Kick-off memo: toy quadcopter with propeller guards

A toy brand wants a radio-controlled quadcopter for beginners aged eight and over. We will build it under contract, 100,000 a year, and it will sell on shelf price. The aircraft with its battery should cost no more than 8 US dollars ex works; hand controller and charger are separate projects.

What the brand needs:

- Seven minutes of flight per charge. The charger and the battery safety file cover one 3.7 V lithium polymer cell, at an average draw of 13 W.
- Altitude hold, a flip at the press of a button, and 15 m of radio range at 2.4 GHz.
- No more than 90 g, so that a collision stays harmless.
- It must fit a packing tray of 195 x 195 x 65 mm, ready to fly.
- It survives a 1 m drop onto a hard floor.
- Propeller guards that a child cannot take off or leave off.
- The battery comes out without tools for charging, but not by one careless push. Children must not handle a bare cell.
- Broken propellers are changed by hand, and the owner can see which goes where.
- Use is indoors and dry, over carpet with hair and threads.
- It should glow, so that it can be followed in a dim room, and have a camera-like nose.

A camera module already in tooling must clip to the belly of a later version. It has four hooked feet, with necks 0.9 mm thick at 19.8 mm across and 25.6 mm along. The feet are 0.9 mm thick and 6 mm long, and reach 1.5 mm inward. They go in and slide 6.5 mm forward, and the module hangs 12 mm deep. This version flies without it.

The toy has to pass EN 71-1 and EN 62115. Processes and suppliers are open.

## Design

**Lift from one small cell**

Seven minutes at 13 W is 13 x 7/60 = 1.52 Wh. A 500 mAh cell holds 1.85 Wh, so the flight uses 82% of it. It weighs 13 g, and with four small motors at 3.5 g I expect 78 g in all, or 0.19 N of lift per rotor in hover.

The tray would take 80 mm propellers. They need 12% less ideal power at equal weight, but rims and spokes grow with them by about 4 g, which leaves a gain near 6%. That would fill the tray and lengthen the spokes that take the drop. I choose 70 mm and an aircraft 175 mm square.

Such a propeller should hover at about 12,600 rpm and 1.3 mN m, which is 1.7 W at the shaft. These are estimates for the thrust stand. Brushless motors would need a three-phase driver each, and the 8 dollar aim rules that out. A brushed coreless motor needs one MOSFET. The 7 x 20 mm size gives 0.68 mN m per ampere and has 0.75 ohm. Driving directly it takes 1.3/0.68 = 1.9 A and turns 2.7 W into heat. Four of those need 4 x (1.7 + 2.7) = 17.6 W, so direct drive misses the flight time.

One spur stage of 13 to 27 teeth at 90% brings this to about 1.1 A and 0.9 W of heat. The four then take 4 x (1.7/0.9 + 0.9) = 11 W, which leaves about 2 W for lamps, board and losses. The board holds each motor to 2 A, which gives 2 x 0.68 x 2.08 x 0.9 = 2.5 mN m at the rotor; full throttle needs about 2.

Module 0.3 puts the shafts 6 mm apart. The lower rotor bearing lies beside the motor, so the can's diameter matters: 7 mm leaves 6 - 3.5 - 1.5 = 1.0 mm of plastic between can and bush, while an 8.5 mm can would leave 0.25 mm. The rotor shaft runs in two oiled bronze bushes, 1.5 mm in the bore. Ball bearings would cost more and gain little at 0.3 N of thrust.

**Guards that are the frame**

Guards clipped to a cross-shaped frame can be left off, and they add joints and weight. I make the rings the frame itself. Four rings, 88.6 mm outside and 74 mm inside, stand on an 86.4 mm square, so neighbours overlap and merge. The blades run 2 mm inside them.

A lower and an upper shell close each rim into a box 7.3 mm wide and 9 mm high, with walls of 0.8 to 0.9 mm. Both are polypropylene, which bends in a crash where a stiffer plastic may crack. ABS would also add about 4 g. The upper shell is milky, and a flexible LED strip inside each rim is meant to give the glow.

Three spokes carry each hub. Each covers about 4% of the swept disc, so a fourth would cost lift. A rib below is 4.2 mm deep at the hub and runs out toward the rim, where two ribs on top rise instead.

The gearbox's lower half, the motor cup and the foot are one pod under each hub, so the aircraft needs no separate legs. Pods are ABS, because they hold the gear centres: over 6 mm it shrinks about 0.03 mm in the mould, polypropylene about 0.09. The upper bush sits in the frame and the lower one in the pod. Two pegs with 0.05 mm of radial play align them, which tilts the shaft by 0.05/9.5 = 0.005 rad, and the bushes allow 0.05/2.5 = 0.02. The gearbox is closed against hair except for two small air inlets, the lead notch and the gap beside the can. Slits in the cup open the can to the rotor's wash; I estimate 55 to 65 °C there in hover.

At this volume all the plastic pieces are injection moulded. To hold tool cost I shape them for moulds that open straight. Only the camera-like nose needs a slide, for its dummy lens.

**A battery without a loose lead**

A pouch on a lead is cheapest, but then a child handles cell and plug. I case the cell in a hatch with a welded lid. The pack hangs on four toes over the frame's floor and slides 3.2 mm forward, and a blade plug mates on the way. The plug is rated 10 A; with all four motors at their limit the aircraft draws 8.2 A. To remove the pack, both side tongues are pinched while it slides back. A tongue bends 0.7 mm over 12.4 mm: 1.5 x 0.95 x 0.7/12.4² = 0.65% strain, and about 2 N.

If a 1 m drop stops in 5 mm, everything sees 200 g. The 18 g pack then pulls 35 N, or 8.8 N per toe. With a lever of 1.7 mm on a 3.6 x 1.3 mm upright that is 17 MPa, and 33 at a peak of twice the load. The front toes take slightly more, as the cell sits forward. ABS yields near 40, which leaves too little for the notch at the toes' sharp inside corners.

**Wires, assembly and service**

The FR4 flight board lies flat at the centre, with gyro, barometer and receiver. A quarter wave at 2.4 GHz is 31 mm, so a plain wire is the aerial. The power switch feeds only the regulator; without it all gates fall, and a 0.3 A switch is enough.

Soldering the leads of motors and lamps would mean sixteen hand joints in each aircraft. I give each pair a keyed plug. Motor leads rise in a groove of the pod, leave by a notch in the joint and lie in an open channel on the inner spoke, so nothing is threaded.

Bushes go in first, then the loaded pods from below with three screws each, nose, LED strips, board and plugs. The upper shell follows with its canopy, held by 14 screws, then the propellers and the pack. Propellers pull off by hand. A motor change means opening the 14 frame screws first.

**Against the memo**

The changes asked for below are missing from the model that follows. Only the module's catch can wait for the camera version.

- Flight time and 13 W: to be tested. I estimate 3.5 A x 3.7 V = 13 W in hover.
- Flip: to be tested, and a weak spot. I expect lift of about 1.3 times the weight at 3.7 V, and only 1.2 near the end of a charge. Propeller, gear ratio or motor must be reworked for more lift before release.
- Altitude hold and 15 m range: to be tested.
- Mass: met by estimate, 78 g against 90; to be weighed.
- Size: met, 175 x 175 x 55 mm.
- Drop: to be tested. The hatch has sharp inside corners, and some screws stand close to walls. First the toes need thicker uprights, all these corners radii, and the screws more room.
- Fixed guards: met. They guard the sides; fingers can still reach the blades from above and below. A blade held in flight stops all four motors after 0.3 s. The hazard stays open: if the blades can hurt a finger, the rings need grilles.
- Battery: met, no tools and two actions. Only 1.25 mm separates the pouch from the plug's flange if the cell swells. Its maker must state how much it does; the hatch may have to be deeper.
- Propellers: marking met, as one hand has dots and so have its two rings. The pull by hand is to be tested.
- Dry use, hair and threads: no seals; hair to be tested at the openings.
- Glow and camera-like nose: the nose is met, with a dummy lens. The glow isn't shown, as the lamps sit behind the lower shell's wall; it must be tried in a dim room, and the lamps raised if it is weak.
- Camera module: fit met, hold missed, as the hatch has no catch that stops it sliding back. It must get one, worked out and tested on the tooled module; that may add a slide to the hatch's mould. The slots are 1.2 mm wide at the face, the feet have 1.05 mm of height to pass, and the module clears the ground by 3.9 mm.
- EN 71-1 and EN 62115: to be tested, with the can's temperature.
- Cost: not costed; quotes must be added up against the 8 dollars before moulds are ordered. Brushed motors, plain bushes and straight-opening moulds serve it.

One trade-off stays with the assemblers. The four motor plugs are alike, and a motor of the wrong hand pushes down. A motor in a lamp socket would have no current limit. So the motors have three-pole plugs with the middle pole empty, 1.2 mm too wide for the lamps' two-pole sockets; that is one more type to buy. A lamp plug can still go into a motor socket, but then a motor is left over. Lead colours are checked, and the motors run, before the frame is closed.

design.py (build123d, millimetres) builds the pieces and their assembly, and ends with product, the parts list, where each made piece names the folder of its shop programs. Its other words: bodies: what moves as one, the first standing still; joins: how the copies of a body hold; joints: a tree, each at 0 in the pose drawn; holds_by: the pair that keeps a setting, or hand, or load; stops: copies that meet at the end of a range; couples: gears, screws, belts and cables; cables: drawn only; order: each copy with the way it comes from, and how far; show: about six seconds of the product at work; yearly: how many are made in a year; spec: the ratings, loads, sizes and flows of such a product; drives: what moves each axis; balances: it walks, flies, swims or balances. Part 1 of 2:

FILE: design.py
"""Toy quadcopter with four closed guard rings and geared rotors.

Pieces are drawn in aircraft coordinates: Z up in flight from the frame's flat underside, Y to the nose, X to the right.
The pieces of a rotor drive have their origin on the rotor axis, with X along the inner arm toward the body.
"""
import math
from bisect import bisect
from functools import cache
from itertools import accumulate

from build123d import *


DRAFT, FINE_DRAFT, SHUT_OFF_DRAFT, LEAD_IN = 1.0, 0.6, 3.0, 0.3

# Tapping screws 1.4 x 5; the board's two, which end above the battery, are 1.4 x 4
SCREW_D, SCREW_L, BOARD_SCREW_L, SCREW_TIP, HEAD_D, HEAD_H = 1.4, 5.0, 4.0, 1.1, 2.7, 1.16
PILOT_D, PILOT_DEPTH, CLEAR_D, SINK_D, BOSS_D = 1.1, 4.6, 1.8, 3.1, 3.2

# Frame in plan
RING_AT, RING_R, BORE_R = 43.2, 44.3, 37.0
WEB_END, WEB_NOSE = 61.2, 59.3
SPOKES, SPOKE_HUB_W, SPOKE_RIM_W, SPOKE_RIB_W, SPOKE_RIB_END = 3, 5.4, 6.4, 1.3, 38.2
RIM_SCREW_R = 41.0
BODY_SCREWS = [(-19.8, 0), (19.8, 0), (-55.2, 0), (55.2, 0), (0, -36.7), (0, 36.7)]
DIMPLES = [(-48, 0), (48, 0), (0, -52), (0, 52), (-70, -74), (70, -74), (70, 74), (-70, 74)]
DIMPLE_D, DIMPLE_DEPTH = 1.3, 0.15
ARROW_Y, ARROW_W, ARROW_L = -28.6, 4.2, 2.2

# Frame in height
FLOOR, WALL, EDGE_R = 0.9, 0.8, 0.7
RIM_TOP, SEAM, DECK = 3.4, 0.1, 9.0
DECK_OUTER_R, DECK_INNER_R, DECK_DRAFT = 3.0, 1.8, 2.0
SINK_DEPTH, SEAT_Z, SEAT_D = 1.2, 2.1, 4.5
SOCKET_DEPTH, SOCKET_PLAY = 0.6, 0.2
SPRUE_AT, SPRUE_D = (-24.5, 0), 2.8
FLOOR_RIB_X, FLOOR_RIB_YS, FLOOR_RIB_TOP = 5.5, (-19.0, 20.8), 2.6
DECK_WINDOWS = [(-7.5, 7, 9), (10, 20, 14)]  # y, width, length

# Gearbox and pod
EGG_R, EGG_END_R, TAB_R, TAB_AT, POD_SCREW_R = 8.8, 6.1, 4.2, 14.4, 6.6
JOINT_Z, TAB_Z, FLANGE_Z, POD_WALL = -4.4, -5.4, -6.2, 0.95
POD_EDGE_R, CUP_EDGE_R = 0.4, 0.8
CUP_R, FOOT_D, FOOT_BORE, BEARING_BOSS_D = 5.1, 7.2, 5.0, 6.2
CUP_Z, FOOT_Z, BEARING_BOSS_Z = -29.0, -31.0, -11.0
SLIT_W, SLIT_R = 3.7, 3.7
SLIT_H, SLIT_DRAFT, INLET_AT, INLET_L, INLET_W = 18.0, 2.1, (6.3, 4.1), 2.4, 1.3
PEGS, PEG_D, PEG_H, PEG_PLAY = [(3.4, -5.8), (3.4, 5.8)], 1.5, 1.5, 0.1
CRUSH_RIB_W, CRUSH_RIB_ANGLE, LEDGE_R = 1.0, 49, 2.0
GUARD_R, GUARD_W = 3.0, 3.2
LEAD_ANGLE, GUIDE_RIB_ANGLE, NOTCH_W, NOTCH_H = 26, 3, 1.8, 1.8  # way of the leads, about the motor's axis
LEAD_CLIMB_R, LEAD_JOINS_AT, LEAD_RISES_AT, RIB_GAP_AT, RIB_GAP_L = 8.3, 18.3, 39.6, 16.6, 3.6
CHANNEL_W, CHANNEL_H = 1.6, 1.2
TOP_RIB_W, GRIPS_AT, GRIP_D, GRIP_GAP = 0.8, (21, 27.5, 34), 0.9, 1.0

# Drive
MODULE, PINION_TEETH, GEAR_TEETH, SHIFT, ADDENDUM, DEDENDUM = 0.3, 13, 27, 0.25, 0.95, 1.5
PINION_THINNED, GEAR_THINNED = 0.04, 0.09  # backlash for centres 0.1 short and a damp nylon gear
CENTRES = MODULE * (PINION_TEETH + GEAR_TEETH) / 2
RATIO = GEAR_TEETH / PINION_TEETH
GEAR_TOP, GEAR_W, GEAR_HUB_D, GEAR_L, PINION_L = -0.7, 2.2, 3.8, 3.2, 3.0
MOTOR_D, MOTOR_L, MOTOR_Z, MOTOR_SHAFT_D, MOTOR_SHAFT_L = 7.0, 20.0, -5.6, 1.0, 5.0  # 720 coreless motor
MOTOR_NOSE_D, MOTOR_NOSE_L, CAN_WALL, CAN_FRONT, BRUSH_CAP_L = 2.4, 0.5, 0.45, 1.0, 3.0
MAGNET_D, COMMUTATOR_L, AIR_GAP = 4.6, 2.0, 0.15
BUSH_ID, BUSH_OD, BUSH_L, LOWER_BUSH_Z = 1.5, 3.0, 2.5, -9.5
JOURNAL_D, COLLAR_D, GEAR_SEAT_D, PROP_SEAT_D, SHAFT_TOP, END_PLAY = 1.45, 2.5, 1.8, 1.3, 8.8, 0.3
MOTOR_PRESS, BUSH_PRESS, PINION_PRESS, KNURL_PRESS = 0.08, 0.04, 0.02, 0.02  # interference on the diameter

# Propeller
BLADES, PROP_R, TIP_R, HEEL_R = 3, 35.0, 2.3, 0.6
LEADING_ROOT, LEADING_TIP, TRAILING_TIP, HEEL_AT, HEEL_W = -1.8, -3.0, 2.5, 9.6, 7.7
NECK_AT, NECK_W, NECK_R, ROOT_AT = 5.0, 1.9, 2.0, 1.5
PROP_PITCH, ROOT_ANGLE, CAMBER, BLADE_Z = 37.0, 25.0, 0.05, 7.4
BLADE_TS, THICKEST_AT, TRAILING_T = (1.5, 1.15, 0.9, 0.8, 0.7), 0.25, 0.3  # thickness from root to tip, its place on the chord
PROP_HUB_D, PROP_HUB_Z, PROP_BAND, PROP_FOOT_D = 5.2, 3.9, (6.2, 9.1), 3.8
SPINNER_TOP, SPINNER_TIP_D, SPINNER_R = 11.6, 1.6, 3.2
PROP_GRIP_L, PROP_GUIDE_PLAY = 1.5, 0.06  # holds 15 N, fifty times its lift, and pulls off by hand
MARK_D, MARK_H, BLADE_MARK_AT, RIM_MARK_R = 1.6, 0.2, 9.0, 40.0  # dots that pair the A propellers with their rings

# Battery: the hatch and its lid case the cell, and slide onto the belly as one pack
HATCH_W, HATCH_REAR, HATCH_FRONT, HATCH_EDGE_R = 24.9, -15.6, 22.2, 0.6
HATCH_DEPTH, HATCH_WALL, HATCH_TRAVEL, LATCH_PLAY = 15.1, 0.95, 3.2, 0.2
KEYHOLE_IN, KEYHOLE_OUT, KEYHOLE_L, KEYHOLE_SLOT_W, KEYHOLE_SLIT, KEYHOLE_YS = 7.5, 10.5, 7.3, 1.2, 0.7, (-12.3, 13.3)
KEYHOLE_DEPTH = 2.0  # lets a foot 0.9 thick pass over the floor
BREATHER_W, BREATHER_L, BREATHER_Y, HATCH_DIMPLE_Y = 4.8, 1.0, -14.0, 19.8
NAIL_RECESS_W, NAIL_RECESS_L, NAIL_RECESS_DEPTH = 7.1, 2.0, 0.25
TOE_X, TOE_YS, TOE_W, TOE_L, TOE_T = 8.3, (-10.7, 17.2), 3.6, 2.6, 1.3
TONGUE_Y, TONGUE_W, TONGUE_ROOT, TONGUE_SLIT, TONGUE_RELIEF, TONGUE_STROKE = 3.7, 10.0, -11.5, 1.0, 0.3, 1.1
BARB_L, BARB_TOP, BARB_BITE, BARB_RAMP, CATCH_W, CATCH_TOP = 4.0, 2.8, 0.7, (0.4, 0.8), 1.2, 2.3
LID_T, LIP_T, LIP_H = 1.1, 1.1, 1.0
CELL_W, CELL_L, CELL_T, CELL_PLAY = 20.0, 30.0, 9.0, 0.4  # 902030 pouch cell; the bay takes 20.5 x 32.5 x 9.5 with its board
PROTECTOR_W, PROTECTOR_L, PROTECTOR_T = 15.0, 2.0, 4.0  # its protection board
CUSHION_W, CUSHION_L, CUSHION_R = 10.0, 26.0, 1.0
CELL_RIB_X, GUSSET_X = 3.0, 6.3
CELL_GUIDE_YS, CELL_GUIDE_TOP, CELL_GUIDE_RAMP = (-3.8, 11.3), -3.0, 1.5

# Camera blank
BLANK_W, BLANK_REAR, BLANK_NOSE, BLANK_TILT, BLANK_EDGE_R = 13.0, 22.8, 32.0, 22.0, 1.8
LENS_Z, LENS_D, LENS_RING_D, LENS_EYE_D = -4.8, 6.6, 4.1, 1.9
BLANK_DEPTH, BLANK_WALL, BLANK_SCREW_Y, BLANK_PEGS, LENS_DEPTH = 10.5, 1.1, 26.4, [(-4.8, 24.5), (4.8, 24.5)], 0.5

# Canopy: place along the aircraft, half width, height, fullness
CANOPY_ROWS = [(-23.5, 16, 15, 2.3), (-5, 16, 15, 2.3), (1, 16, 14.8, 2.2), (11, 14.3, 13.2, 2.1), (20, 10.8, 10.4, 2), (29, 6.8, 7, 2), (39, 4.7, 5, 2)]
CANOPY_ENDS, CANOPY_WALL, CANOPY_SCREW_YS = (18.5, 6), 1.0, (-16.0, 23.0)
VENT_Y, VENT_L, VENT_W, VENT_PITCH = -7.0, 7.0, 1.3, 3.2

# Flight board and what is soldered to it
BOARD_T, BOARD_HALF = 1.0, [(6.5, -30.5), (6.5, -26), (12.5, -18.5), (12.5, -16.5), (16.5, -12.5), (16.5, 12.5), (12.5, 16.5), (12.5, 18.5), (7.5, 22)]
BOARD_SCREWS, REST_D = [(-7.0, -5.2), (7.0, 5.2)], 1.5
BOARD_RESTS = [(0, -24), (FLOOR_RIB_X, -5.2), (0, FLOOR_RIB_YS[1]), *[(x, y) for x in (-14.8, 14.8) for y in (-7.5, 7.5)]]
HEADER_X, MOTOR_HEADER_Y, LIGHT_HEADER_Y, LEAD_LOOP_AT = 13.3, 8.1, 2.8, (18.6, 12.6)
MOTOR_POLES, LIGHT_POLES = 3, 2  # a motor's plug is too wide for a lamp's socket; its middle pole is empty
HEADER_ENDS, HEADER_BACK, HEADER_MOUTH, HEADER_H, HEADER_WALL, HEADER_PITCH, MATED_H = 1.8, -2.0, 2.5, 1.4, 0.5, 1.2, 1.55  # Molex Pico-EZmate
PIN_HOLE_D, PLUG_HOLE_D = 0.8, 1.0
SWITCH_Y, SWITCH_L, SWITCH_W, SWITCH_H, SWITCH_PITCH, KNOB_W, KNOB_H, SWITCH_TRAVEL = -27.5, 8.6, 3.7, 3.5, 2.5, 1.5, 4.0, 2.0  # SS12D00
SLIDER_L, SLIDER_W, SLIDER_H, SLIDER_Z, SLIDER_PLAY, SWITCH_PIN_D, SWITCH_PIN_L = 4.0, 2.7, 2.0, 1.05, 0.1, 0.6, 2.5
CONTACTS, PLUG_PITCH, CONTACT_T, CONTACT_L, CONTACT_ZS = 4, 2.0, 0.5, 2.8, (0.8, 2.2)  # blade battery connector, 2 mm pitch
PLUG_Y, PLUG_W, PLUG_L, PLUG_TOP, PLUG_FLANGE_W, PLUG_FLANGE_T = -10.2, 9.0, 4.0, 3.0, 11.4, 0.8
SOCKET_Y, SOCKET_L, SOCKET_Z, SOCKET_PIN_D = -6.7, 2.4, 0.4, 0.8
AERIAL_AT, AERIAL_D, AERIAL_L, AERIAL_RISE = (-3.3, 20.4), 0.6, 28.0, 1.8
BAROMETER_AT, FOAM_D, FOAM_T, FOAM_PRESS, FOAM_SEAT, FOAM_PIP = (7.3, -5.0), 5.0, 3.0, 0.5, 2.2, 0.6
STRIP_R, STRIP_T, STRIP_W, STRIP_ARC = 37.95, 0.3, 3.0, 260
LAMPS, LAMP_ARC, LAMP_SIZE, LAMP_Z = 8, 210, (0.6, 1.6, 0.8), 1.4  # 0603 LEDs
STRIP_KEEPERS = (-120, -90, -30, 0, 30, 90, 120)  # degrees from the outward diagonal
KEEPER_R, KEEPER_D, STRIP_STOP_L, STRIP_STOP_H = STRIP_R + 1.6, 1.2, 1.4, 1.0
MOTOR_WIRE_D, LIGHT_WIRE_D, CELL_WIRE_D = 0.6, 0.5, 1.1

# Rotors: name, side in X and Y, sense about +Z, angle of the first blade
ROTORS = [("rear left", -1, -1, 1, -23), ("rear right", 1, -1, -1, -51), ("front right", 1, 1, 1, 31.5), ("front left", -1, 1, -1, 9.5)]

RINGS = [(sx * RING_AT, sy * RING_AT) for _, sx, sy, _, _ in ROTORS]
HUBS = [Pos(x, y) * Rot(0, 0, math.degrees(math.atan2(-y, -x))) for x, y in RINGS]
SPOKE_TURNS = [Rot(0, 0, k * 360 / SPOKES) for k in range(SPOKES)]
FRAME_SCREWS = BODY_SCREWS + [tuple((hub * turn * Pos(RIM_SCREW_R, 0)).position)[:2] for hub in HUBS for turn in SPOKE_TURNS[1:]]
POD_SCREWS = [(TAB_AT, 0)] + [tuple((turn * Pos(POD_SCREW_R, 0)).position)[:2] for turn in SPOKE_TURNS[1:]]
ROOF = DECK - WALL
BOARD_TOP = RIM_TOP + BOARD_T
CELL_FRONT = HATCH_FRONT - HATCH_WALL - CELL_PLAY
CELL_Z = -HATCH_DEPTH + KEYHOLE_DEPTH + HATCH_WALL
BULKHEAD_Y = CELL_FRONT - CELL_L - PROTECTOR_L - CELL_PLAY
PLUG_Z = -LID_T - PLUG_FLANGE_T
TOES = [(side * TOE_X, y) for side in (-1, 1) for y in TOE_YS]
TONGUES = [Pos(0, TONGUE_Y) * Rot(0, 0, turn) for turn in (0, 180)]
BARB_X = HATCH_W / 2 + (HATCH_DEPTH - LID_T) * math.tan(math.radians(DRAFT))
LEAD_WAY = Pos(CENTRES, 0) * Rot(0, 0, LEAD_ANGLE)
SHAFT_END = BEARING_BOSS_Z + POD_WALL + END_PLAY / 2
SHOULDER_Z = LOWER_BUSH_Z + BUSH_L + END_PLAY
PROP_GRIP_Z = SHAFT_TOP - LEAD_IN - PROP_GRIP_L


def lean(height, angle=DRAFT):
    return abs(height) * math.tan(math.radians(angle))


def turned(*profile):
    """A solid of revolution about Z through the points (radius, z)."""
    with BuildPart() as body:
        with BuildSketch(Plane.XZ):
            Polygon(*profile, align=None)
        revolve()
    return body.part


def post(d, root, tip, draft=DRAFT):
    """A drafted boss or core pin from z = root to z = tip, d across at its tip."""
    return turned((0, root), (d / 2 + lean(tip - root, draft), root), (d / 2, tip), (0, tip))


def peg(d, root, tip):
    """A straight peg with a lead-in at its tip."""
    back = math.copysign(LEAD_IN, tip - root)
    return turned((0, root), (d / 2, root), (d / 2, tip - back), (d / 2 - LEAD_IN / 2, tip), (0, tip))


def seat(d, mouth, floor):
    """A straight hole with a lead-in at its mouth."""
    return turned((0, mouth), (d / 2 + LEAD_IN / 2, mouth), (d / 2, mouth + math.copysign(LEAD_IN, floor - mouth)), (d / 2, floor), (0, floor))


def pad(width, length, root, tip, draft=DRAFT):
    """A drafted rib or pocket from z = root to z = tip, width x length at its tip."""
    with BuildPart() as body:
        with BuildSketch():
            Rectangle(*(size + 2 * lean(tip - root, draft) for size in (width, length)))
        extrude(amount=abs(tip - root), taper=draft)
    return Pos(0, 0, root) * Rot(0 if tip > root else 180, 0, 0) * body.part


def wedge(*levels):
    """A rib or pocket through rectangles, each given as (z, x0, x1, y0, y1)."""
    with BuildPart() as body:
        for z, x0, x1, y0, y1 in levels:
            with BuildSketch(Plane.XY.offset(z)), Locations(((x0 + x1) / 2, (y0 + y1) / 2)):
                Rectangle(abs(x1 - x0), abs(y1 - y0))
        loft(ruled=True)
    return body.part


def across(width, *profile):
    """A prism of the given width along X, through the points (y, z)."""
    with BuildPart() as body:
        with BuildSketch(Plane.YZ):
            Polygon(*profile, align=None)
        extrude(amount=width / 2, both=True)
    return body.part


def level(shape, z):
    return shape.edges().filter_by(lambda e: abs(e.bounding_box().min.Z - z) + abs(e.bounding_box().max.Z - z) < 1e-3)


def frame_body(z0, inset0, z1, inset1):
    """Four rings and the web between them, from z0 to z1, standing in from the frame's outline by the two insets."""
    with BuildPart() as body:
        for z, inset in ((z0, inset0), (z1, inset1)):
            with BuildSketch(Plane.XY.offset(z)), Locations((0, (WEB_NOSE - WEB_END) / 2)):
                Rectangle(2 * (WEB_END - inset), WEB_END + WEB_NOSE - 2 * inset)
        loft(ruled=True)
        with Locations(*HUBS):
            add(turned((0, z0), (RING_R - inset0, z0), (RING_R - inset1, z1), (0, z1)))
            add(turned((0, z0), (BORE_R + inset0, z0), (BORE_R + inset1, z1), (0, z1)), mode=Mode.SUBTRACT)
    return body.part


def deck_body(inset):
    """The upper frame's skin, or the same shape further in by the inset."""
    bottom, top = RIM_TOP + SEAM, DECK - inset
    with BuildPart() as body:
        add(frame_body(bottom, inset, top, inset + lean(top - bottom, DECK_DRAFT)))
        fillet(body.faces().sort_by(Axis.Z)[-1].outer_wire().edges(), DECK_OUTER_R - inset)
        fillet([e for w in body.faces().sort_by(Axis.Z)[-1].inner_wires() for e in w.edges()], DECK_INNER_R - inset)
    return body.part


def egg(z0, inset0, z1, inset1):
    """The gearbox in plan, round gear and pinion, from z0 to z1."""
    sine = (EGG_R - EGG_END_R) / CENTRES
    cosine = math.sqrt(1 - sine**2)
    with BuildPart() as body:
        for z, inset in ((z0, inset0), (z1, inset1)):
            big, small = EGG_R - inset, EGG_END_R - inset
            a, b = (big * sine, big * cosine), (CENTRES + small * sine, small * cosine)
            with BuildSketch(Plane.XY.offset(z)):
                with BuildLine():
                    ThreePointArc(a, (-big, 0), (a[0], -a[1]))
                    Line((a[0], -a[1]), (b[0], -b[1]))
                    ThreePointArc((b[0], -b[1]), (CENTRES + small, 0), b)
                    Line(b, a)
                make_face()
        loft(ruled=True)
    return body.part


def spoke():
    """One spoke along X: a flat strip on a rib that deepens toward the hub."""
    inner, outer = EGG_R - WALL / 2, BORE_R + WALL
    with BuildPart() as body:
        with BuildSketch():
            Polygon((0, -SPOKE_HUB_W / 2), (outer, -SPOKE_RIM_W / 2), (outer, SPOKE_RIM_W / 2), (0, SPOKE_HUB_W / 2), align=None)
        extrude(amount=FLOOR)
        for x, depth in ((inner, -JOINT_Z - 0.2), (SPOKE_RIB_END, 0.3)):
            root, tip = SPOKE_RIB_W / 2 + 0.1, SPOKE_RIB_W / 2 + 0.1 - lean(depth, 3)
            with BuildSketch(Plane.YZ.offset(x)):
                Polygon((-root, 0), (-tip, -depth), (tip, -depth), (root, 0), align=None)
        loft(ruled=True)
        # Two ribs on top, which rise toward the rim as the one underneath runs out
        for y in (-(CHANNEL_W + TOP_RIB_W) / 2, (CHANNEL_W + TOP_RIB_W) / 2):
            for x, top in ((EGG_R - WALL, FLOOR + CHANNEL_H), (BORE_R + WALL / 2, RIM_TOP - 0.1)):
                root, tip = TOP_RIB_W / 2, TOP_RIB_W / 2 - lean(top - FLOOR)
                with BuildSketch(Plane.YZ.offset(x)):
                    Polygon((y - root, FLOOR), (y + root, FLOOR), (y + tip, top), (y - tip, top), align=None)
            loft(ruled=True)
    return body.part


def hub():
    """The upper half of a gearbox on its three spokes, with the wire channel on the inner arm."""
    more = lean(JOINT_Z)
    with BuildPart() as body:
        with Locations(*SPOKE_TURNS):
            add(spoke())
        add(egg(FLOOR, -lean(JOINT_Z - FLOOR), JOINT_Z, 0))
        add(egg(0, WALL + more, JOINT_Z, WALL), mode=Mode.SUBTRACT)
        with Locations(*POD_SCREWS, *PEGS):
            add(post(BOSS_D, 0, JOINT_Z))
        with Locations((TAB_AT - BOSS_D / 2 + 0.1, 0)):
            add(pad(BOSS_D - 0.6, BOSS_D - 0.8, 0, JOINT_Z))
        with Locations(*POD_SCREWS):
            add(seat(PILOT_D, JOINT_Z, JOINT_Z + PILOT_DEPTH), mode=Mode.SUBTRACT)
        with Locations(*PEGS):
            add(seat(PEG_D + PEG_PLAY, JOINT_Z, JOINT_Z + PEG_H + 0.5), mode=Mode.SUBTRACT)
        # Guard: keeps the leads off the pinion, and the motor down in its cup
        with Locations(LEAD_WAY * Pos(GUARD_R, 0)):
            add(pad(WALL - 0.1, GUARD_W, 0, MOTOR_Z + 0.2, FINE_DRAFT))
        # Seat of the upper bush
        add(post(BUSH_OD + 2 * FLOOR, FLOOR, RIM_TOP))
        add(seat(BUSH_OD - BUSH_PRESS, 0, BUSH_L), mode=Mode.SUBTRACT)
        add(post(BUSH_ID + 0.5, RIM_TOP, BUSH_L), mode=Mode.SUBTRACT)
        # Inlets over the motor, for the air that leaves by the cup's slits
        with Locations(*[(INLET_AT[0], side * INLET_AT[1]) for side in (-1, 1)]):
            add(pad(INLET_L, INLET_W, 0, FLOOR), mode=Mode.SUBTRACT)
        # Way of the motor leads, open all along so that they are laid in with their plug on: a notch in the joint face,
        # a gap in the inner arm's rib, and grips that pinch them clear of the blades
        with Locations(LEAD_WAY * Pos(EGG_END_R - WALL / 2, 0)):
            add(pad(2 * WALL, NOTCH_W, JOINT_Z, JOINT_Z + NOTCH_H, 5), mode=Mode.SUBTRACT)
        with Locations((RIB_GAP_AT, (CHANNEL_W + TOP_RIB_W) / 2)):
            add(pad(RIB_GAP_L, 2 * TOP_RIB_W, RIM_TOP, FLOOR, 10), mode=Mode.SUBTRACT)
        with Locations(*[(x, 0) for x in GRIPS_AT]), GridLocations(0, GRIP_GAP + GRIP_D, 1, 2):
            add(post(GRIP_D, FLOOR, FLOOR + CHANNEL_H))
    return body.part


@cache
def make_lower_frame():
    more = lean(RIM_TOP - FLOOR)
    with BuildPart() as frame:
        add(frame_body(0, 0, FLOOR, 0))
        fillet(frame.faces().sort_by(Axis.Z)[0].outer_wire().edges(), EDGE_R)
        add(frame_body(FLOOR, 0, RIM_TOP, more))
        add(frame_body(FLOOR, WALL + 2 * more, RIM_TOP, WALL + more), mode=Mode.SUBTRACT)
        with Locations(*HUBS):
            add(hub())
        with Locations(*[h * Pos(BORE_R + WALL / 2, 0) for h in HUBS]):
            add(pad(2 * WALL, CHANNEL_W - 0.15, RIM_TOP, FLOOR), mode=Mode.SUBTRACT)
        # Seats of the frame screws; those in the rims are tied to the outer wall, the inner two take a spigot
        with Locations(*FRAME_SCREWS[2:]):
            add(post(SEAT_D, FLOOR, SEAT_Z))
        with Locations(*[h * turn * Pos((RIM_SCREW_R + RING_R - WALL / 2) / 2, 0) for h in HUBS for turn in SPOKE_TURNS[1:]]):
            add(pad(RING_R - WALL / 2 - RIM_SCREW_R, SEAT_D - 0.3, FLOOR, SEAT_Z))
        with Locations(*FRAME_SCREWS[:2]):
            add(post(BOSS_D + SOCKET_PLAY + 2 * WALL, FLOOR, SEAT_Z + SOCKET_DEPTH))
            add(seat(BOSS_D + SOCKET_PLAY, SEAT_Z + SOCKET_DEPTH, SEAT_Z), mode=Mode.SUBTRACT)
        with Locations(*FRAME_SCREWS):
            add(turned((0, 0), (SINK_D / 2, 0), (SINK_D / 2 - lean(SINK_DEPTH), SINK_DEPTH), (CLEAR_D / 2, SINK_DEPTH), (CLEAR_D / 2, SEAT_Z), (0, SEAT_Z)), mode=Mode.SUBTRACT)
        # Pegs behind the LED strips and stops at their ends
        with Locations(*[h * Rot(0, 0, 180 + a) * Pos(KEEPER_R, 0) for h in HUBS for a in STRIP_KEEPERS]):
            add(post(KEEPER_D, FLOOR, RIM_TOP))
        with Locations(*[h * Rot(0, 0, 180 + side * (STRIP_ARC / 2 + 1)) * Pos(STRIP_R + 0.2, 0) for h in HUBS for side in (-1, 1)]):
            add(pad(STRIP_STOP_L, WALL, FLOOR, FLOOR + STRIP_STOP_H))
        # Ribs from ring to ring, which carry the battery
        for y in FLOOR_RIB_YS:
            with Locations((0, y)):
                add(pad(2 * (RING_AT - math.sqrt((BORE_R + WALL / 2) ** 2 - (RING_AT - abs(y)) ** 2)), WALL - 0.1, FLOOR, FLOOR_RIB_TOP))
        with Locations(*[(side * FLOOR_RIB_X, sum(FLOOR_RIB_YS) / 2) for side in (-1, 1)]):
            add(pad(WALL - 0.1, FLOOR_RIB_YS[1] - FLOOR_RIB_YS[0], FLOOR, FLOOR_RIB_TOP))
        # Posts of the board, and the stub of the sprue
        with Locations(*BOARD_SCREWS):
            add(post(BOSS_D, FLOOR, RIM_TOP))
            add(seat(PILOT_D, RIM_TOP, 0), mode=Mode.SUBTRACT)
        with Locations(*BOARD_RESTS):
            add(post(REST_D, FLOOR, RIM_TOP))
        with Locations(SPRUE_AT):
            add(post(SPRUE_D, FLOOR, RIM_TOP))
        # Seat of the battery: a window for plug and socket, and slots for the toes, whose front ends are its stop
        rear, front = PLUG_Y - PLUG_L / 2 - HATCH_TRAVEL - LATCH_PLAY, SOCKET_Y + SOCKET_L / 2 + LEAD_IN
        with Locations((0, (rear + front) / 2)):
            add(pad(PLUG_W + 2 * LEAD_IN, front - rear, 0, FLOOR), mode=Mode.SUBTRACT)
        slot = TOE_T + HATCH_TRAVEL + 1.5 * LATCH_PLAY
        with Locations(*[(x, y + (LATCH_PLAY - slot) / 2) for x, y in TOES]):
            add(pad(TOE_W + LATCH_PLAY, slot, 0, FLOOR, 10), mode=Mode.SUBTRACT)
        # Each barb is ramped in, rides along its catch and springs out ahead of the catch's square end
        land, inner, (ramp, rise) = BARB_X - BARB_BITE, BARB_X - HATCH_WALL - TONGUE_STROKE, BARB_RAMP
        face = TONGUE_Y - BARB_L / 2 - LATCH_PLAY
        for side in (-1, 1):
            with Locations((side * (land + CATCH_W / 2 + 0.05), face - HATCH_TRAVEL / 2 - 0.05)):
                add(pad(CATCH_W, HATCH_TRAVEL, FLOOR, CATCH_TOP))
            add(wedge(*[(z, side * inner, side * x, face - HATCH_TRAVEL, face + 1) for z, x in ((0, land + ramp), (rise, land), (FLOOR, land))]), mode=Mode.SUBTRACT)
            add(wedge(*[(z, side * inner, side * (BARB_X + LATCH_PLAY / 2), face, face + BARB_L + 3 * LATCH_PLAY) for z in (0, FLOOR)]), mode=Mode.SUBTRACT)
        # Seat of the camera blank
        with Locations(*BLANK_PEGS):
            add(seat(PEG_D + PEG_PLAY, 0, FLOOR), mode=Mode.SUBTRACT)
        with Locations((0, BLANK_SCREW_Y)):
            add(post(CLEAR_D, FLOOR, 0), mode=Mode.SUBTRACT)
        # Dimples, and the arrow that shows which way the hatch slides off
        with Locations(*DIMPLES):
            add(post(DIMPLE_D - 0.3, 0, DIMPLE_DEPTH, 45), mode=Mode.SUBTRACT)
        with BuildSketch():
            Polygon((-ARROW_W / 2, ARROW_Y), (0, ARROW_Y - ARROW_L), (ARROW_W / 2, ARROW_Y), align=None)
        extrude(amount=DIMPLE_DEPTH, mode=Mode.SUBTRACT)
    return frame.part


@cache
def make_upper_frame():
    """The translucent cover of rims and body"""
    bottom = RIM_TOP + SEAM
    with BuildPart() as frame:
        add(deck_body(0))
        add(deck_body(WALL), mode=Mode.SUBTRACT)
        with Locations(*FRAME_SCREWS[2:]):
            add(post(BOSS_D - 0.3, DECK - WALL / 2, SEAT_Z, FINE_DRAFT))
        with Locations(*FRAME_SCREWS[:2]):
            add(post(BOSS_D, DECK - WALL / 2, SEAT_Z + SOCKET_DEPTH + 0.2, FINE_DRAFT))
            add(peg(BOSS_D, SEAT_Z + SOCKET_DEPTH + 0.2, SEAT_Z))
        with Locations(*FRAME_SCREWS):
            add(seat(PILOT_D, SEAT_Z, ROOF - WALL), mode=Mode.SUBTRACT)
        # Ribs that keep the LED strips down
        with Locations(*[h * Rot(0, 0, 180 + a) * Pos(STRIP_R + 0.35, 0) for h in HUBS for a in STRIP_KEEPERS[::3]]):
            add(pad(1.5, WALL - 0.1, ROOF - 0.1, FLOOR + STRIP_W + 0.2, FINE_DRAFT))
        # Cup of the barometer's foam, with a pip that presses it on the chip
        with Locations(BAROMETER_AT):
            add(post(FOAM_D - FOAM_PRESS + 2 * WALL, ROOF, ROOF - FOAM_SEAT))
            add(seat(FOAM_D - FOAM_PRESS, ROOF - FOAM_SEAT, ROOF), mode=Mode.SUBTRACT)
            add(post(FOAM_D / 2, ROOF, ROOF - FOAM_PIP))
        # Windows under the canopy, seats of its bosses, and the slot of the switch
        with BuildSketch(Plane.XY.offset(DECK)):
            for y, width, length in DECK_WINDOWS:
                with Locations((0, y)):
                    RectangleRounded(width, length, 3)
            with Locations((0, SWITCH_Y)):
                RectangleRounded(KNOB_W + SWITCH_TRAVEL + 1, KNOB_W + 1, 0.5)
        extrude(amount=-WALL, mode=Mode.SUBTRACT)
        with Locations(*[(0, y) for y in CANOPY_SCREW_YS]):
            add(post(BOSS_D + SOCKET_PLAY + 2 * WALL, ROOF, ROOF - SOCKET_DEPTH))
            add(seat(BOSS_D + SOCKET_PLAY, DECK, DECK - SOCKET_DEPTH), mode=Mode.SUBTRACT)
            add(post(CLEAR_D, ROOF - SOCKET_DEPTH, DECK - SOCKET_DEPTH), mode=Mode.SUBTRACT)
        # A dot on each ring that takes a propeller with dots
        with Locations(*[h * Pos(-RIM_MARK_R, 0) for h in HUBS[::2]]):
            add(post(MARK_D - 2 * MARK_H, DECK, DECK - MARK_H, 45), mode=Mode.SUBTRACT)
    return frame.part


def arch(x, half, base, top, fullness, slope):
    """One section of the canopy across X: a flat base under a superellipse whose sides lean in by the slope."""
    high = top - base
    inward = min(slope * high, 0.6 * half)
    turns = [k * math.pi / 400 for k in range(401)]
    rise = [abs(math.sin(t)) ** (2 / fullness) if 0 < k < 400 else 0 for k, t in enumerate(turns)]
    fine = [Vector(x, (half - inward * r) * math.copysign(abs(math.cos(t)) ** (2 / fullness), math.cos(t)), base + high * r) for t, r in zip(turns, rise)]
    run = [0, *accumulate((b - a).length for a, b in zip(fine, fine[1:]))]
    spots = [(bisect(run, s := run[-1] * k / 12) - 1, s) for k in range(1, 12)]
    points = [fine[0], *(fine[i] + (fine[i + 1] - fine[i]) * ((s - run[i]) / (run[i + 1] - run[i])) for i, s in spots), fine[-1]]
    ways = [Vector(0, -inward, way * high).normalized() * (run[-1] / 12) for way in (1, -1)]
    return Wire([Edge.make_spline(points, ways, parameters=list(range(13)), scale=False), Edge.make_line(points[-1], points[0])])


def even(rows, count=30):
    """Rows at even steps, on curves that pass through the given ones without overshoot."""
    steps = [math.hypot(b[0] - a[0], max(abs(b[1] - a[1]), abs(b[2] - a[2]))) for a, b in zip(rows, rows[1:])]
    rates = [[(v - u) / h for u, v in zip(a, b)] for a, b, h in zip(rows, rows[1:], steps)]
    slopes = [rates[0], *([2 * p * q / (p + q) if p * q > 0 else 0 for p, q in zip(a, b)] for a, b in zip(rates, rates[1:])), rates[-1]]
    out = []
    for i in range(count):
        s, k = i * sum(steps) / (count - 1), 0
        while k < len(steps) - 1 and s > steps[k]:
            s, k = s - steps[k], k + 1
        t, h = s / steps[k], steps[k]
        out.append([(1 + 2 * t) * (1 - t) ** 2 * a + t * (1 - t) ** 2 * h * p + t * t * (3 - 2 * t) * b + t * t * (t - 1) * h * q for a, b, p, q in zip(rows[k], rows[k + 1], slopes[k], slopes[k + 1])])
    return out


@cache
def canopy_body(wall):
    """The canopy's skin along X with domed ends; with a wall, the room inside it, which runs out below the rim."""
    near = lambda rows, k: (rows[max(k - 1, 0)], rows[min(k + 1, len(rows) - 1)])
    steep = lambda a, b, i: math.hypot(1, (b[i] - a[i]) / (b[0] - a[0]))
    rows = [(r[0], *(r[i] - wall * steep(*near(CANOPY_ROWS, k), i) for i in (1, 2)), r[3]) for k, r in enumerate(CANOPY_ROWS)]
    dome = lambda r, way, depth: [(r[0] + way * (wall + (depth - wall) * (1 - math.sqrt(1 - f * f))), r[1] * f, r[2] * f, r[3]) for f in (0.12, 0.3, 0.5, 0.7, 0.87, 0.97)]
    rows = even(dome(rows[0], 1, CANOPY_ENDS[0]) + rows[1:-1] + dome(rows[-1], -1, CANOPY_ENDS[1])[::-1])
    return Solid.make_loft([arch(x, half, -0.3 * bool(wall), high, n, lean(1, 2) * min(steep(*near(rows, k), 1), 4)) for k, (x, half, high, n) in enumerate(rows)])


def canopy_bosses():
    with BuildPart() as bosses:
        with Locations(*[(y, 0) for y in CANOPY_SCREW_YS]):
            add(post(BOSS_D, 20, 0.2, FINE_DRAFT))
            add(peg(BOSS_D, 0.2, -SOCKET_DEPTH))
            add(seat(PILOT_D, -SOCKET_DEPTH, PILOT_DEPTH), mode=Mode.SUBTRACT)
    return bosses.part


def canopy_vents():
    with BuildPart() as vents:
        with Locations(*[(VENT_Y, k * VENT_PITCH) for k in (-1, 0, 1)]):
            add(pad(VENT_L, VENT_W, 20, 11, 2))
    return vents.part


@cache
def make_canopy():
    """Drawn along X, with its rim on z = 0"""
    with BuildPart() as canopy:
        add(canopy_body(0))
        add(canopy_body(CANOPY_WALL), mode=Mode.SUBTRACT)
        add(canopy_bosses() & (canopy_body(CANOPY_WALL / 2) + Pos(0, 0, -1) * Solid.make_box(100, 10, 2, Plane((-50, -5, 0)))))
        add(canopy_vents(), mode=Mode.SUBTRACT)
    return canopy.part


def cup_slits():
    """Two slits run up the cup from its lower edge, and lay the can open to the rotor's wash."""
    top = CUP_Z + SLIT_H
    with BuildPart() as slits:
        with Locations((CENTRES, 0)):
            add(pad(SLIT_W - 2 * lean(SLIT_H, SLIT_DRAFT), 2 * CUP_R + 2, CUP_Z, top, SLIT_DRAFT))
            add(turned((0, CUP_Z), (SLIT_R, CUP_Z), (SLIT_R + lean(SLIT_H, SLIT_DRAFT), top), (0, top)), mode=Mode.SUBTRACT)
    return slits.part


def motor_room():
    """The inside of the cup: two ribs and the bearing boss grip the motor, and it stands on their ledges"""
    floor, motor_end, inside = CUP_Z + POD_WALL, MOTOR_Z - MOTOR_L, CUP_R - POD_WALL + 0.05
    with BuildPart() as room:
        add(post(2 * inside, JOINT_Z, floor, FINE_DRAFT))
        with Locations((-CENTRES, 0)):
            add(post(2 * (CENTRES - MOTOR_D / 2) + 0.5, floor, JOINT_Z, FINE_DRAFT), mode=Mode.SUBTRACT)
        with Locations(*[Rot(0, 0, side * CRUSH_RIB_ANGLE) * Pos((LEDGE_R + CUP_R) / 2, 0) for side in (-1, 1)]):
            add(pad(CUP_R - LEDGE_R, CRUSH_RIB_W - 0.2, floor, JOINT_Z, FINE_DRAFT), mode=Mode.SUBTRACT)
        # A lower rib makes a groove with one of them, in which the leads lie while the motor goes in
        with Locations(Rot(0, 0, GUIDE_RIB_ANGLE) * Pos((MOTOR_D / 2 + LEAD_IN + CUP_R) / 2, 0)):
            add(pad(CUP_R - MOTOR_D / 2 - LEAD_IN, CRUSH_RIB_W - 0.2, floor, MOTOR_Z, FINE_DRAFT), mode=Mode.SUBTRACT)
        r = (MOTOR_D - MOTOR_PRESS) / 2
        add(turned((0, JOINT_Z), (r + 0.25, JOINT_Z), (r + 0.2, MOTOR_Z), (r, MOTOR_Z - 0.6), (r, motor_end), (0, motor_end)))
    return room.part


@cache
def make_motor_pod():
    floor = FLANGE_Z + POD_WALL
    with BuildPart() as pod:
        add(egg(JOINT_Z, 0, FLANGE_Z, lean(FLANGE_Z - JOINT_Z)))
        fillet(level(pod, FLANGE_Z), POD_EDGE_R)
        with BuildPart():
            with BuildSketch(Plane.XY.offset(JOINT_Z)), Locations(((CENTRES + TAB_AT) / 2, 0)):
                SlotCenterToCenter(TAB_AT - CENTRES, 2 * TAB_R)
            tab = extrude(amount=TAB_Z - JOINT_Z)
            fillet(level(tab, TAB_Z), POD_EDGE_R)
        add(egg(JOINT_Z, POD_WALL, floor, POD_WALL + lean(POD_WALL)), mode=Mode.SUBTRACT)
        with Locations(*POD_SCREWS[1:]):
            add(post(SINK_D + 1.1, floor, JOINT_Z))
        with Locations(*PEGS):
            add(post(BOSS_D - 0.3, floor, JOINT_Z))
            add(peg(PEG_D, JOINT_Z, JOINT_Z + PEG_H))
        # Motor cup with its foot, and the boss of the lower bush
        with BuildPart() as cup:
            with Locations((CENTRES, 0)):
                add(post(2 * CUP_R, FLANGE_Z, CUP_Z, FINE_DRAFT))
                fillet(level(cup, CUP_Z), CUP_EDGE_R)
                add(post(FOOT_D, CUP_Z, FOOT_Z, 2))
                add(post(FOOT_BORE, FOOT_Z, CUP_Z, 2), mode=Mode.SUBTRACT)
                fillet(level(cup, FOOT_Z), POD_EDGE_R)
                add(post(DIMPLE_D, CUP_Z, CUP_Z - 0.3, 30))
        with BuildPart() as boss:
            add(post(BEARING_BOSS_D, FLANGE_Z, BEARING_BOSS_Z))
            fillet(level(boss, BEARING_BOSS_Z), POD_EDGE_R)
        with Locations((CENTRES, 0)):
            add(motor_room(), mode=Mode.SUBTRACT)
        r, top = (BUSH_OD - BUSH_PRESS) / 2, LOWER_BUSH_Z + BUSH_L
        add(turned((0, floor), (r + 0.16, floor), (r + 0.12, top + LEAD_IN), (r, top), (r, LOWER_BUSH_Z), (1, LOWER_BUSH_Z), (1, BEARING_BOSS_Z + POD_WALL), (0, BEARING_BOSS_Z + POD_WALL)), mode=Mode.SUBTRACT)
        add(cup_slits(), mode=Mode.SUBTRACT)
        with Locations(*POD_SCREWS):
            add(post(CLEAR_D, JOINT_Z, TAB_Z), mode=Mode.SUBTRACT)
        with Locations(*POD_SCREWS[1:]):
            add(post(SINK_D - 0.1, FLANGE_Z, TAB_Z), mode=Mode.SUBTRACT)
    return pod.part


def teeth(count, shift, thinned):
    """Involute spur teeth of 20 degrees, the first one on +X."""
    pressure, pitch = math.radians(20), MODULE * count / 2
    base, tip, root = pitch * math.cos(pressure), pitch + MODULE * (ADDENDUM + shift), pitch - MODULE * (DEDENDUM - shift)
    involute = lambda angle: math.tan(angle) - angle
    half = (MODULE * (math.pi / 2 + 2 * shift * math.tan(pressure)) - thinned) / (2 * pitch)
    flank = lambda r: half + involute(pressure) - involute(math.acos(min(base / r, 1)))
    at = lambda r, angle: (r * math.cos(angle), r * math.sin(angle))
    radii, step = [root, *(base + (tip - base) * k / 3 for k in range(4))], 2 * math.pi / count
    with BuildSketch() as outline:
        with BuildLine():
            for a in (k * step for k in range(count)):
                Spline(*[at(r, a - flank(r)) for r in radii])
                ThreePointArc(at(tip, a - flank(tip)), at(tip, a), at(tip, a + flank(tip)))
                Spline(*[at(r, a + flank(r)) for r in radii[::-1]])
                ThreePointArc(at(root, a + flank(root)), at(root, a + step / 2), at(root, a + step - flank(root)))
        make_face()
    return outline.sketch


@cache
def make_rotor_gear():
    """Its upper face is z = 0"""
    with BuildPart() as gear:
        extrude(teeth(GEAR_TEETH, -SHIFT, GEAR_THINNED), amount=GEAR_W, dir=(0, 0, -1))
        add(post(GEAR_HUB_D, -GEAR_W, -GEAR_L))
        add(seat(GEAR_SEAT_D - KNURL_PRESS, 0, -GEAR_L), mode=Mode.SUBTRACT)
    return gear.part


@cache
def make_pinion():
    """Its upper face is z = 0"""
    with BuildPart() as pinion:
        extrude(teeth(PINION_TEETH, SHIFT, PINION_THINNED), amount=PINION_L, dir=(0, 0, -1))
        add(seat(MOTOR_SHAFT_D - PINION_PRESS, -PINION_L, 0), mode=Mode.SUBTRACT)
    return pinion.part


def shaft_profile():
    journal, collar, gear_seat, prop_seat = JOURNAL_D / 2, COLLAR_D / 2, GEAR_SEAT_D / 2, PROP_SEAT_D / 2
    return [(0, SHAFT_END), (journal - LEAD_IN, SHAFT_END), (journal, SHAFT_END + LEAD_IN), (journal, SHOULDER_Z), (gear_seat, SHOULDER_Z + LEAD_IN),
            (gear_seat, GEAR_TOP), (collar, GEAR_TOP), (collar, -END_PLAY / 2), (journal, -END_PLAY / 2), (journal, PROP_HUB_Z - LEAD_IN), (prop_seat, PROP_HUB_Z),
            (prop_seat, SHAFT_TOP - LEAD_IN), (prop_seat - LEAD_IN / 2, SHAFT_TOP), (0, SHAFT_TOP)]


@cache
def make_rotor_shaft():
    """Its collar carries the lift into the upper bush, and its shoulder keeps the lower bush in"""
    with BuildPart() as shaft:
        with BuildSketch(Plane.XZ):
            Polygon(*shaft_profile(), align=None)
        revolve()
    return shaft.part


def blade_point(x, s, above=0):
    """(y, z) at the radius x, so far above the camber line; s runs from 0 at the leading edge to 1 at the trailing edge."""
    between = lambda x0, v0, v1: v0 + (v1 - v0) * (x - x0) / (PROP_R - x0)
    leading, trailing = between(ROOT_AT, LEADING_ROOT, LEADING_TIP), between(HEEL_AT, HEEL_W, TRAILING_TIP)
    chord, slope = trailing - leading, min(PROP_PITCH / (2 * math.pi * x), lean(1, ROOT_ANGLE))
    y = leading + s * chord
    return y, BLADE_Z - y * slope + 4 * s * (1 - s) * CAMBER * chord + above


def aerofoil(x, thick):
    """A section from the trailing edge over the back, round the elliptic nose and along the face; it runs on a little past the trailing edge."""
    nose = [(THICKEST_AT * (1 - math.cos(t)), thick * math.sin(t)) for t in (math.radians(a) for a in (20, 40, 65, 90))]
    tail = [(THICKEST_AT + f * (1 - THICKEST_AT), thick - (thick - TRAILING_T) * f**4) for f in (0.2, 0.45, 0.68, 0.87, 1.03)]
    back, face = ([blade_point(x, s, side * t / 2) for s, t in nose + tail] for side in (1, -1))
    return [*back[::-1], blade_point(x, 0), *face]


BLADE_STATIONS = [ROOT_AT + k * (PROP_R + 1 - ROOT_AT) / (len(BLADE_TS) - 1) for k in range(len(BLADE_TS))]


def blade():
    with BuildPart() as body:
        for x, thick in zip(BLADE_STATIONS, BLADE_TS):
            points = aerofoil(x, thick)
            with BuildSketch(Plane.YZ.offset(x)):
                with BuildLine():
                    add(Edge.make_spline([Vector(p) for p in points], parameters=list(range(len(points)))))
                    Line(points[-1], points[0])
                make_face()
        loft()
        # The plan cuts neck, heel and tip, and passes just ahead of the nose
        with BuildSketch() as plan:
            Polygon((ROOT_AT + 0.1, LEADING_ROOT - 0.1), (PROP_R, LEADING_TIP - 0.1), (PROP_R, TRAILING_TIP), (HEEL_AT, HEEL_W), (NECK_AT, NECK_W), (ROOT_AT + 0.1, -LEADING_ROOT), align=None)
            fillet(plan.vertices().group_by(Axis.X)[-1], TIP_R)
            fillet(plan.vertices().sort_by(Axis.Y)[-1], HEEL_R)
            fillet(plan.vertices().filter_by_position(Axis.X, NECK_AT - 0.1, NECK_AT + 0.1), NECK_R)
        extrude(amount=SPINNER_TOP, mode=Mode.INTERSECT)
    return body.part


@cache
def make_propeller_b():
    """Turns clockwise, seen from above."""
    r, (low, high) = PROP_HUB_D / 2, PROP_BAND
    with BuildPart() as propeller:
        with BuildSketch(Plane.XZ):
            with BuildLine():
                Polyline((SPINNER_TIP_D / 2, SPINNER_TOP), (0, SPINNER_TOP), (0, PROP_HUB_Z), (PROP_FOOT_D / 2, PROP_HUB_Z), (r, low), (r, high))
                RadiusArc((r, high), (SPINNER_TIP_D / 2, SPINNER_TOP), -SPINNER_R)
            make_face()
        revolve()
        with PolarLocations(0, BLADES):
            add(blade())
        # The bore only guides the shaft, and grips its knurled tip
        add(seat(PROP_SEAT_D + PROP_GUIDE_PLAY, PROP_HUB_Z, PROP_GRIP_Z), mode=Mode.SUBTRACT)
        add(post(PROP_SEAT_D - KNURL_PRESS, PROP_GRIP_Z, SHAFT_TOP, 0), mode=Mode.SUBTRACT)
    return propeller.part


@cache
def make_propeller_a():
    """Turns anticlockwise, seen from above; a dot on the back of each blade tells it from the other hand."""
    y, z = blade_point(BLADE_MARK_AT, THICKEST_AT)
    with BuildPart() as propeller:
        add(make_propeller_b())
        with PolarLocations(0, BLADES), Locations((BLADE_MARK_AT, y)):
            add(post(MARK_D, z, z + BLADE_TS[1] / 2 + 2 * MARK_H, 5))
        mirror(about=Plane.XZ, mode=Mode.REPLACE)
    return propeller.part


def hatch_body(inset, top=-LID_T):
    """The hatch's skin, or the same shape further in by the inset."""
    bottom = -HATCH_DEPTH + inset
    with BuildPart() as body:
        with Locations((0, (HATCH_FRONT + HATCH_REAR) / 2)):
            add(pad(HATCH_W - 2 * inset, HATCH_FRONT - HATCH_REAR - 2 * inset, top, bottom))
        if not inset:
            fillet(body.edges() - level(body, top), HATCH_EDGE_R)
    return body.part


def tongue_slits():
    """They free a tongue in each side wall, and keep its top off the lid on both sides of the barb"""
    inner, near, far, more = BARB_X - 2 * HATCH_WALL, TONGUE_W / 2, TONGUE_W / 2 + TONGUE_SLIT, lean(TONGUE_ROOT + LID_T, SHUT_OFF_DRAFT)
    with BuildPart() as slits:
        with Locations(*TONGUES):
            for way in (-1, 1):
                add(wedge((TONGUE_ROOT, inner, BARB_X, way * near, way * far), (-LID_T, inner, BARB_X + 0.6, way * (near - more), way * (far + more))))
                add(wedge((-LID_T - TONGUE_RELIEF, inner, BARB_X + 0.1, way * BARB_L / 2, way * far), (-LID_T, inner, BARB_X + 0.2, way * BARB_L / 2, way * far)))
    return slits.part


def breather():
    with BuildPart() as slot:
        with Locations((0, BREATHER_Y)):
            add(pad(BREATHER_W, BREATHER_L, -HATCH_DEPTH, -HATCH_DEPTH + HATCH_WALL))
    return slot.part


def keyholes():
    """Four keyholes for a clip-on accessory: its foot goes into the pocket, and slides through the cross slit over the floor beside the narrow slot."""
    less = 2 * lean(KEYHOLE_DEPTH, SHUT_OFF_DRAFT)
    with BuildPart() as holes:
        for width, start, end in ((KEYHOLE_OUT - KEYHOLE_IN, -KEYHOLE_L, KEYHOLE_SLIT), (KEYHOLE_SLOT_W, 0, KEYHOLE_L)):
            with Locations(*[(side * (KEYHOLE_OUT - width / 2), y + (start + end) / 2) for side in (-1, 1) for y in KEYHOLE_YS]):
                add(pad(width - less, end - start - less, -HATCH_DEPTH, KEYHOLE_DEPTH - HATCH_DEPTH, SHUT_OFF_DRAFT))
    return holes.part

@cache
def make_battery_hatch():
    floor, inside = -HATCH_DEPTH + HATCH_WALL, HATCH_W / 2 - HATCH_WALL
    rear, front, rib, sides = HATCH_REAR + HATCH_WALL / 2, HATCH_FRONT - HATCH_WALL / 2, HATCH_WALL - 0.05, (-1, 1)
    with BuildPart() as hatch:
        add(hatch_body(0))
        add(hatch_body(HATCH_WALL), mode=Mode.SUBTRACT)
        # Backs of the keyholes' pockets
        for y in KEYHOLE_YS:
            end = max(y - KEYHOLE_L - HATCH_WALL, rear)
            with Locations(*[(side * (KEYHOLE_IN - HATCH_WALL + inside + 0.3) / 2, (end + y) / 2) for side in sides]):
                add(pad(inside + 0.3 - KEYHOLE_IN + HATCH_WALL, y - end, floor, CELL_Z))
        # Ribs that bed the cell, and ramped ones that centre it
        with Locations(*[(side * CELL_RIB_X, (BULKHEAD_Y - rib / 2 + front) / 2) for side in sides]):
            add(pad(rib, front - BULKHEAD_Y + rib / 2, floor, CELL_Z))
        for side in sides:
            steps = ((floor, CELL_W / 2 + CELL_PLAY), (CELL_GUIDE_TOP - CELL_GUIDE_RAMP, CELL_W / 2 + CELL_PLAY + 0.1), (CELL_GUIDE_TOP, inside - 0.2))
            with Locations(*[(0, y) for y in CELL_GUIDE_YS]):
                add(wedge(*[(z, side * x, side * (inside + rib / 2), -(half := rib / 2 + lean(CELL_GUIDE_TOP - z, FINE_DRAFT)), half) for z, x in steps]))
        # Bulkhead behind the cell, boxed to the rear wall by two gussets; the plug sits on it between them
        stop = BULKHEAD_Y - lean(PLUG_Z - floor, FINE_DRAFT)
        with Locations((0, stop - rib / 2)):
            add(pad(2 * GUSSET_X, rib, floor, PLUG_Z, FINE_DRAFT))
        with Locations(*[(side * GUSSET_X, (stop + rear) / 2 - 0.1) for side in sides]):
            add(pad(rib, stop - rear - 0.2, floor, -LID_T - TONGUE_RELIEF, FINE_DRAFT))
        add(keyholes(), mode=Mode.SUBTRACT)
        add(breather(), mode=Mode.SUBTRACT)
        # Two tongues, each with a square-ended barb that rises through the frame's floor; both are pinched to slide the battery off
        add(tongue_slits(), mode=Mode.SUBTRACT)
        ramp, rise = BARB_RAMP
        with Locations(*TONGUES):
            add(wedge(*[(z, inside + lean(floor + LID_T) + (less := lean(z + LID_T, FINE_DRAFT)), BARB_X - less - cut, less - BARB_L / 2, BARB_L / 2 - less)
                        for z, cut in ((-LID_T, 0), (BARB_TOP - rise, 0), (BARB_TOP, ramp))]))
        with Locations((0, HATCH_REAR)):
            add(pad(NAIL_RECESS_W, 2 * NAIL_RECESS_L, -HATCH_DEPTH, -HATCH_DEPTH + NAIL_RECESS_DEPTH, 10), mode=Mode.SUBTRACT)
        with Locations((0, HATCH_DIMPLE_Y)):
            add(post(DIMPLE_D, -HATCH_DEPTH, -HATCH_DEPTH + DIMPLE_DEPTH, 45), mode=Mode.SUBTRACT)
    return hatch.part


def toe_windows():
    """The room under each toe, which opens in a window of the lid."""
    with BuildPart() as windows:
        with Locations(*TOES):
            add(wedge(*[(z, -TOE_W / 2 - more, TOE_W / 2 + more, 0, TOE_L + more) for z, more in ((-LID_T, 0.25), (FLOOR + LATCH_PLAY + LEAD_IN, 0.05))]))
    return windows.part


@cache
def make_battery_lid():
    """Welded on the hatch by ultrasound, it holds the plug and hangs on the frame by four toes"""
    under, middle = FLOOR + LATCH_PLAY, (HATCH_FRONT + HATCH_REAR) / 2
    width, length = (size + 2 * (BARB_X - HATCH_W / 2 - HATCH_WALL) - LATCH_PLAY for size in (HATCH_W, HATCH_FRONT - HATCH_REAR))
    with BuildPart() as lid:
        # Lip that locates it, broken at the tongues and the plug
        with Locations((0, middle)):
            add(pad(width - 2 * lean(LIP_H, 5), length - 2 * lean(LIP_H, 5), -LID_T, -LID_T - LIP_H, 5))
            add(pad(width - 2 * LIP_T, length - 2 * LIP_T, -LID_T - LIP_H, -LID_T), mode=Mode.SUBTRACT)
        with Locations((0, TONGUE_Y)):
            add(pad(2 * HATCH_W, TONGUE_W + 2 * TONGUE_SLIT, -LID_T - LIP_H, -LID_T), mode=Mode.SUBTRACT)
        with Locations((0, HATCH_REAR)):
            add(pad(2 * (GUSSET_X + HATCH_WALL), 2 * PLUG_L, -LID_T - LIP_H, -LID_T), mode=Mode.SUBTRACT)
        # Plate; the ridge that melts in the weld is left out
        add(split(hatch_body(0, 0), Plane.XY.offset(-LID_T), keep=Keep.TOP, mode=Mode.PRIVATE))
        with Locations((0, PLUG_Y)):
            add(pad(PLUG_W + LATCH_PLAY, PLUG_L + LATCH_PLAY, -LID_T, 0, 10), mode=Mode.SUBTRACT)
        # Notches in which the barbs move; they back them in a knock and stop them when pinched
        with Locations(*[t * Pos(BARB_X, 0) for t in TONGUES]):
            add(pad(2 * (HATCH_WALL + TONGUE_STROKE), BARB_L + LATCH_PLAY, -LID_T, 0), mode=Mode.SUBTRACT)
        add(toe_windows(), mode=Mode.SUBTRACT)
        with Locations(*TOES):
            add(across(TOE_W, (-TOE_T, 0), (0, 0), (0, under), (TOE_L - 2 * LEAD_IN, under), (TOE_L, under + LEAD_IN), (TOE_L, under + TOE_T - LEAD_IN),
                       (TOE_L - LEAD_IN, under + TOE_T), (LEAD_IN - TOE_T, under + TOE_T), (-TOE_T, under + TOE_T - LEAD_IN)))
    return lid.part


LENS_PLACE = Pos(0, BLANK_NOSE - lean(LENS_Z, BLANK_TILT), LENS_Z) * Rot(-90 - BLANK_TILT, 0, 0)


def blank_body(inset, front_inset):
    """The camera blank's skin, or the same shape further in."""
    bottom = -BLANK_DEPTH + inset
    with BuildPart() as body:
        for z in (0, bottom):
            rear, nose = BLANK_REAR + inset + lean(z), BLANK_NOSE - front_inset - lean(z, BLANK_TILT)
            with BuildSketch(Plane.XY.offset(z)), Locations((0, (rear + nose) / 2)):
                Rectangle(BLANK_W - 2 * (inset + lean(z)), nose - rear)
        loft(ruled=True)
        fillet(body.edges() - level(body, 0), BLANK_EDGE_R - inset)
    return body.part


def lens():
    """The dummy lens, as it is sunk into the blank's face along -Z."""
    r, ring, eye, flank = LENS_D / 2, LENS_RING_D / 2, LENS_EYE_D / 2, LENS_DEPTH / 2
    return turned((0, 0.1), (r + 0.06, 0.1), (r - LEAD_IN, -LENS_DEPTH), (ring + flank, -LENS_DEPTH), (ring, -0.1), (eye, -0.1), (eye - flank, -LENS_DEPTH), (0, -LENS_DEPTH))


@cache
def make_camera_blank():
    with BuildPart() as blank:
        add(blank_body(0, 0))
        add(blank_body(BLANK_WALL, BLANK_WALL + LENS_DEPTH), mode=Mode.SUBTRACT)
        # Screw boss, tied to the rear wall, and two pegs in the rear corners that clock it in the frame
        with BuildPart():
            with Locations((0, BLANK_SCREW_Y)):
                add(post(BOSS_D, -BLANK_DEPTH, 0, FINE_DRAFT))
            with Locations((0, (BLANK_REAR + BLANK_SCREW_Y) / 2)):
                add(pad(WALL, BLANK_SCREW_Y - BLANK_REAR, -BLANK_DEPTH, -LEAD_IN, FINE_DRAFT))
            with Locations(*BLANK_PEGS):
                add(post(PEG_D + LEAD_IN, -BLANK_DEPTH, 0, FINE_DRAFT))
            add(blank_body(BLANK_WALL / 2, BLANK_WALL), mode=Mode.INTERSECT)
        with Locations(*BLANK_PEGS):
            add(peg(PEG_D, 0, PEG_H))
        with Locations((0, BLANK_SCREW_Y)):
            add(seat(PILOT_D, 0, -PILOT_DEPTH - 1), mode=Mode.SUBTRACT)
        with Locations(LENS_PLACE):
            add(lens(), mode=Mode.SUBTRACT)
    return blank.part


BOARD_OUTLINE = BOARD_HALF + [(-x, y) for x, y in BOARD_HALF[::-1]]
SWITCH_PINS = [(k * SWITCH_PITCH, SWITCH_Y) for k in (-1, 0, 1)]
CONTACT_XS = [(k - (CONTACTS - 1) / 2) * PLUG_PITCH for k in range(CONTACTS)]
PLUG_PINS = [(x, SOCKET_Y) for x in CONTACT_XS]
HEADERS = [Pos(sx * HEADER_X, sy * y, BOARD_TOP) * Rot(0, 0, 90 - 90 * sx) for y in (MOTOR_HEADER_Y, LIGHT_HEADER_Y) for _, sx, sy, _, _ in ROTORS]


@cache
def make_flight_board():
    """The bare board"""
    with BuildPart() as board:
        with BuildSketch():
            Polygon(*BOARD_OUTLINE, align=None)
            for places, d in ((BOARD_SCREWS, CLEAR_D), (SWITCH_PINS + [AERIAL_AT], PIN_HOLE_D), (PLUG_PINS, PLUG_HOLE_D)):
                with Locations(*places):
                    Circle(d / 2, mode=Mode.SUBTRACT)
        extrude(amount=BOARD_T)
    return board.part


@cache
def make_barometer_foam():
    """Pushed into a cup under the deck, it lies on the barometer and keeps draught and light off it"""
    with BuildPart() as foam:
        with BuildSketch():
            Circle(FOAM_D / 2)
        extrude(amount=FOAM_T)
    return foam.part


@cache
def make_cell_cushion():
    """Stuck on the cell and squeezed by a third, it keeps the cell from rattling under the lid and leaves it room to swell"""
    with BuildPart() as cushion:
        with BuildSketch():
            RectangleRounded(CUSHION_W, CUSHION_L, CUSHION_R)
        extrude(amount=FOAM_T)
    return cushion.part


# Bought parts
UPRIGHT = (Align.CENTER, Align.CENTER, Align.MIN)


def tapping_screw(length):
    with BuildPart() as screw:
        with BuildSketch(Plane.XZ) as half:
            Polygon((0, -length), (0.15, -length), (SCREW_D / 2, SCREW_TIP - length), (SCREW_D / 2, 0), (HEAD_D / 2, 0), (HEAD_D / 2, HEAD_H), (0, HEAD_H), align=None)
            fillet(half.vertices().group_by(Axis.Y)[-1].sort_by(Axis.X)[-1], 0.5)
        revolve()
        with PolarLocations(0, 2, angular_range=180):
            add(across(0.35, (-0.8, HEAD_H), (-0.2, 0.3), (0.2, 0.3), (0.8, HEAD_H)), mode=Mode.SUBTRACT)
    return screw.part


def make_screw():
    return tapping_screw(SCREW_L)


def make_board_screw():
    return tapping_screw(BOARD_SCREW_L)
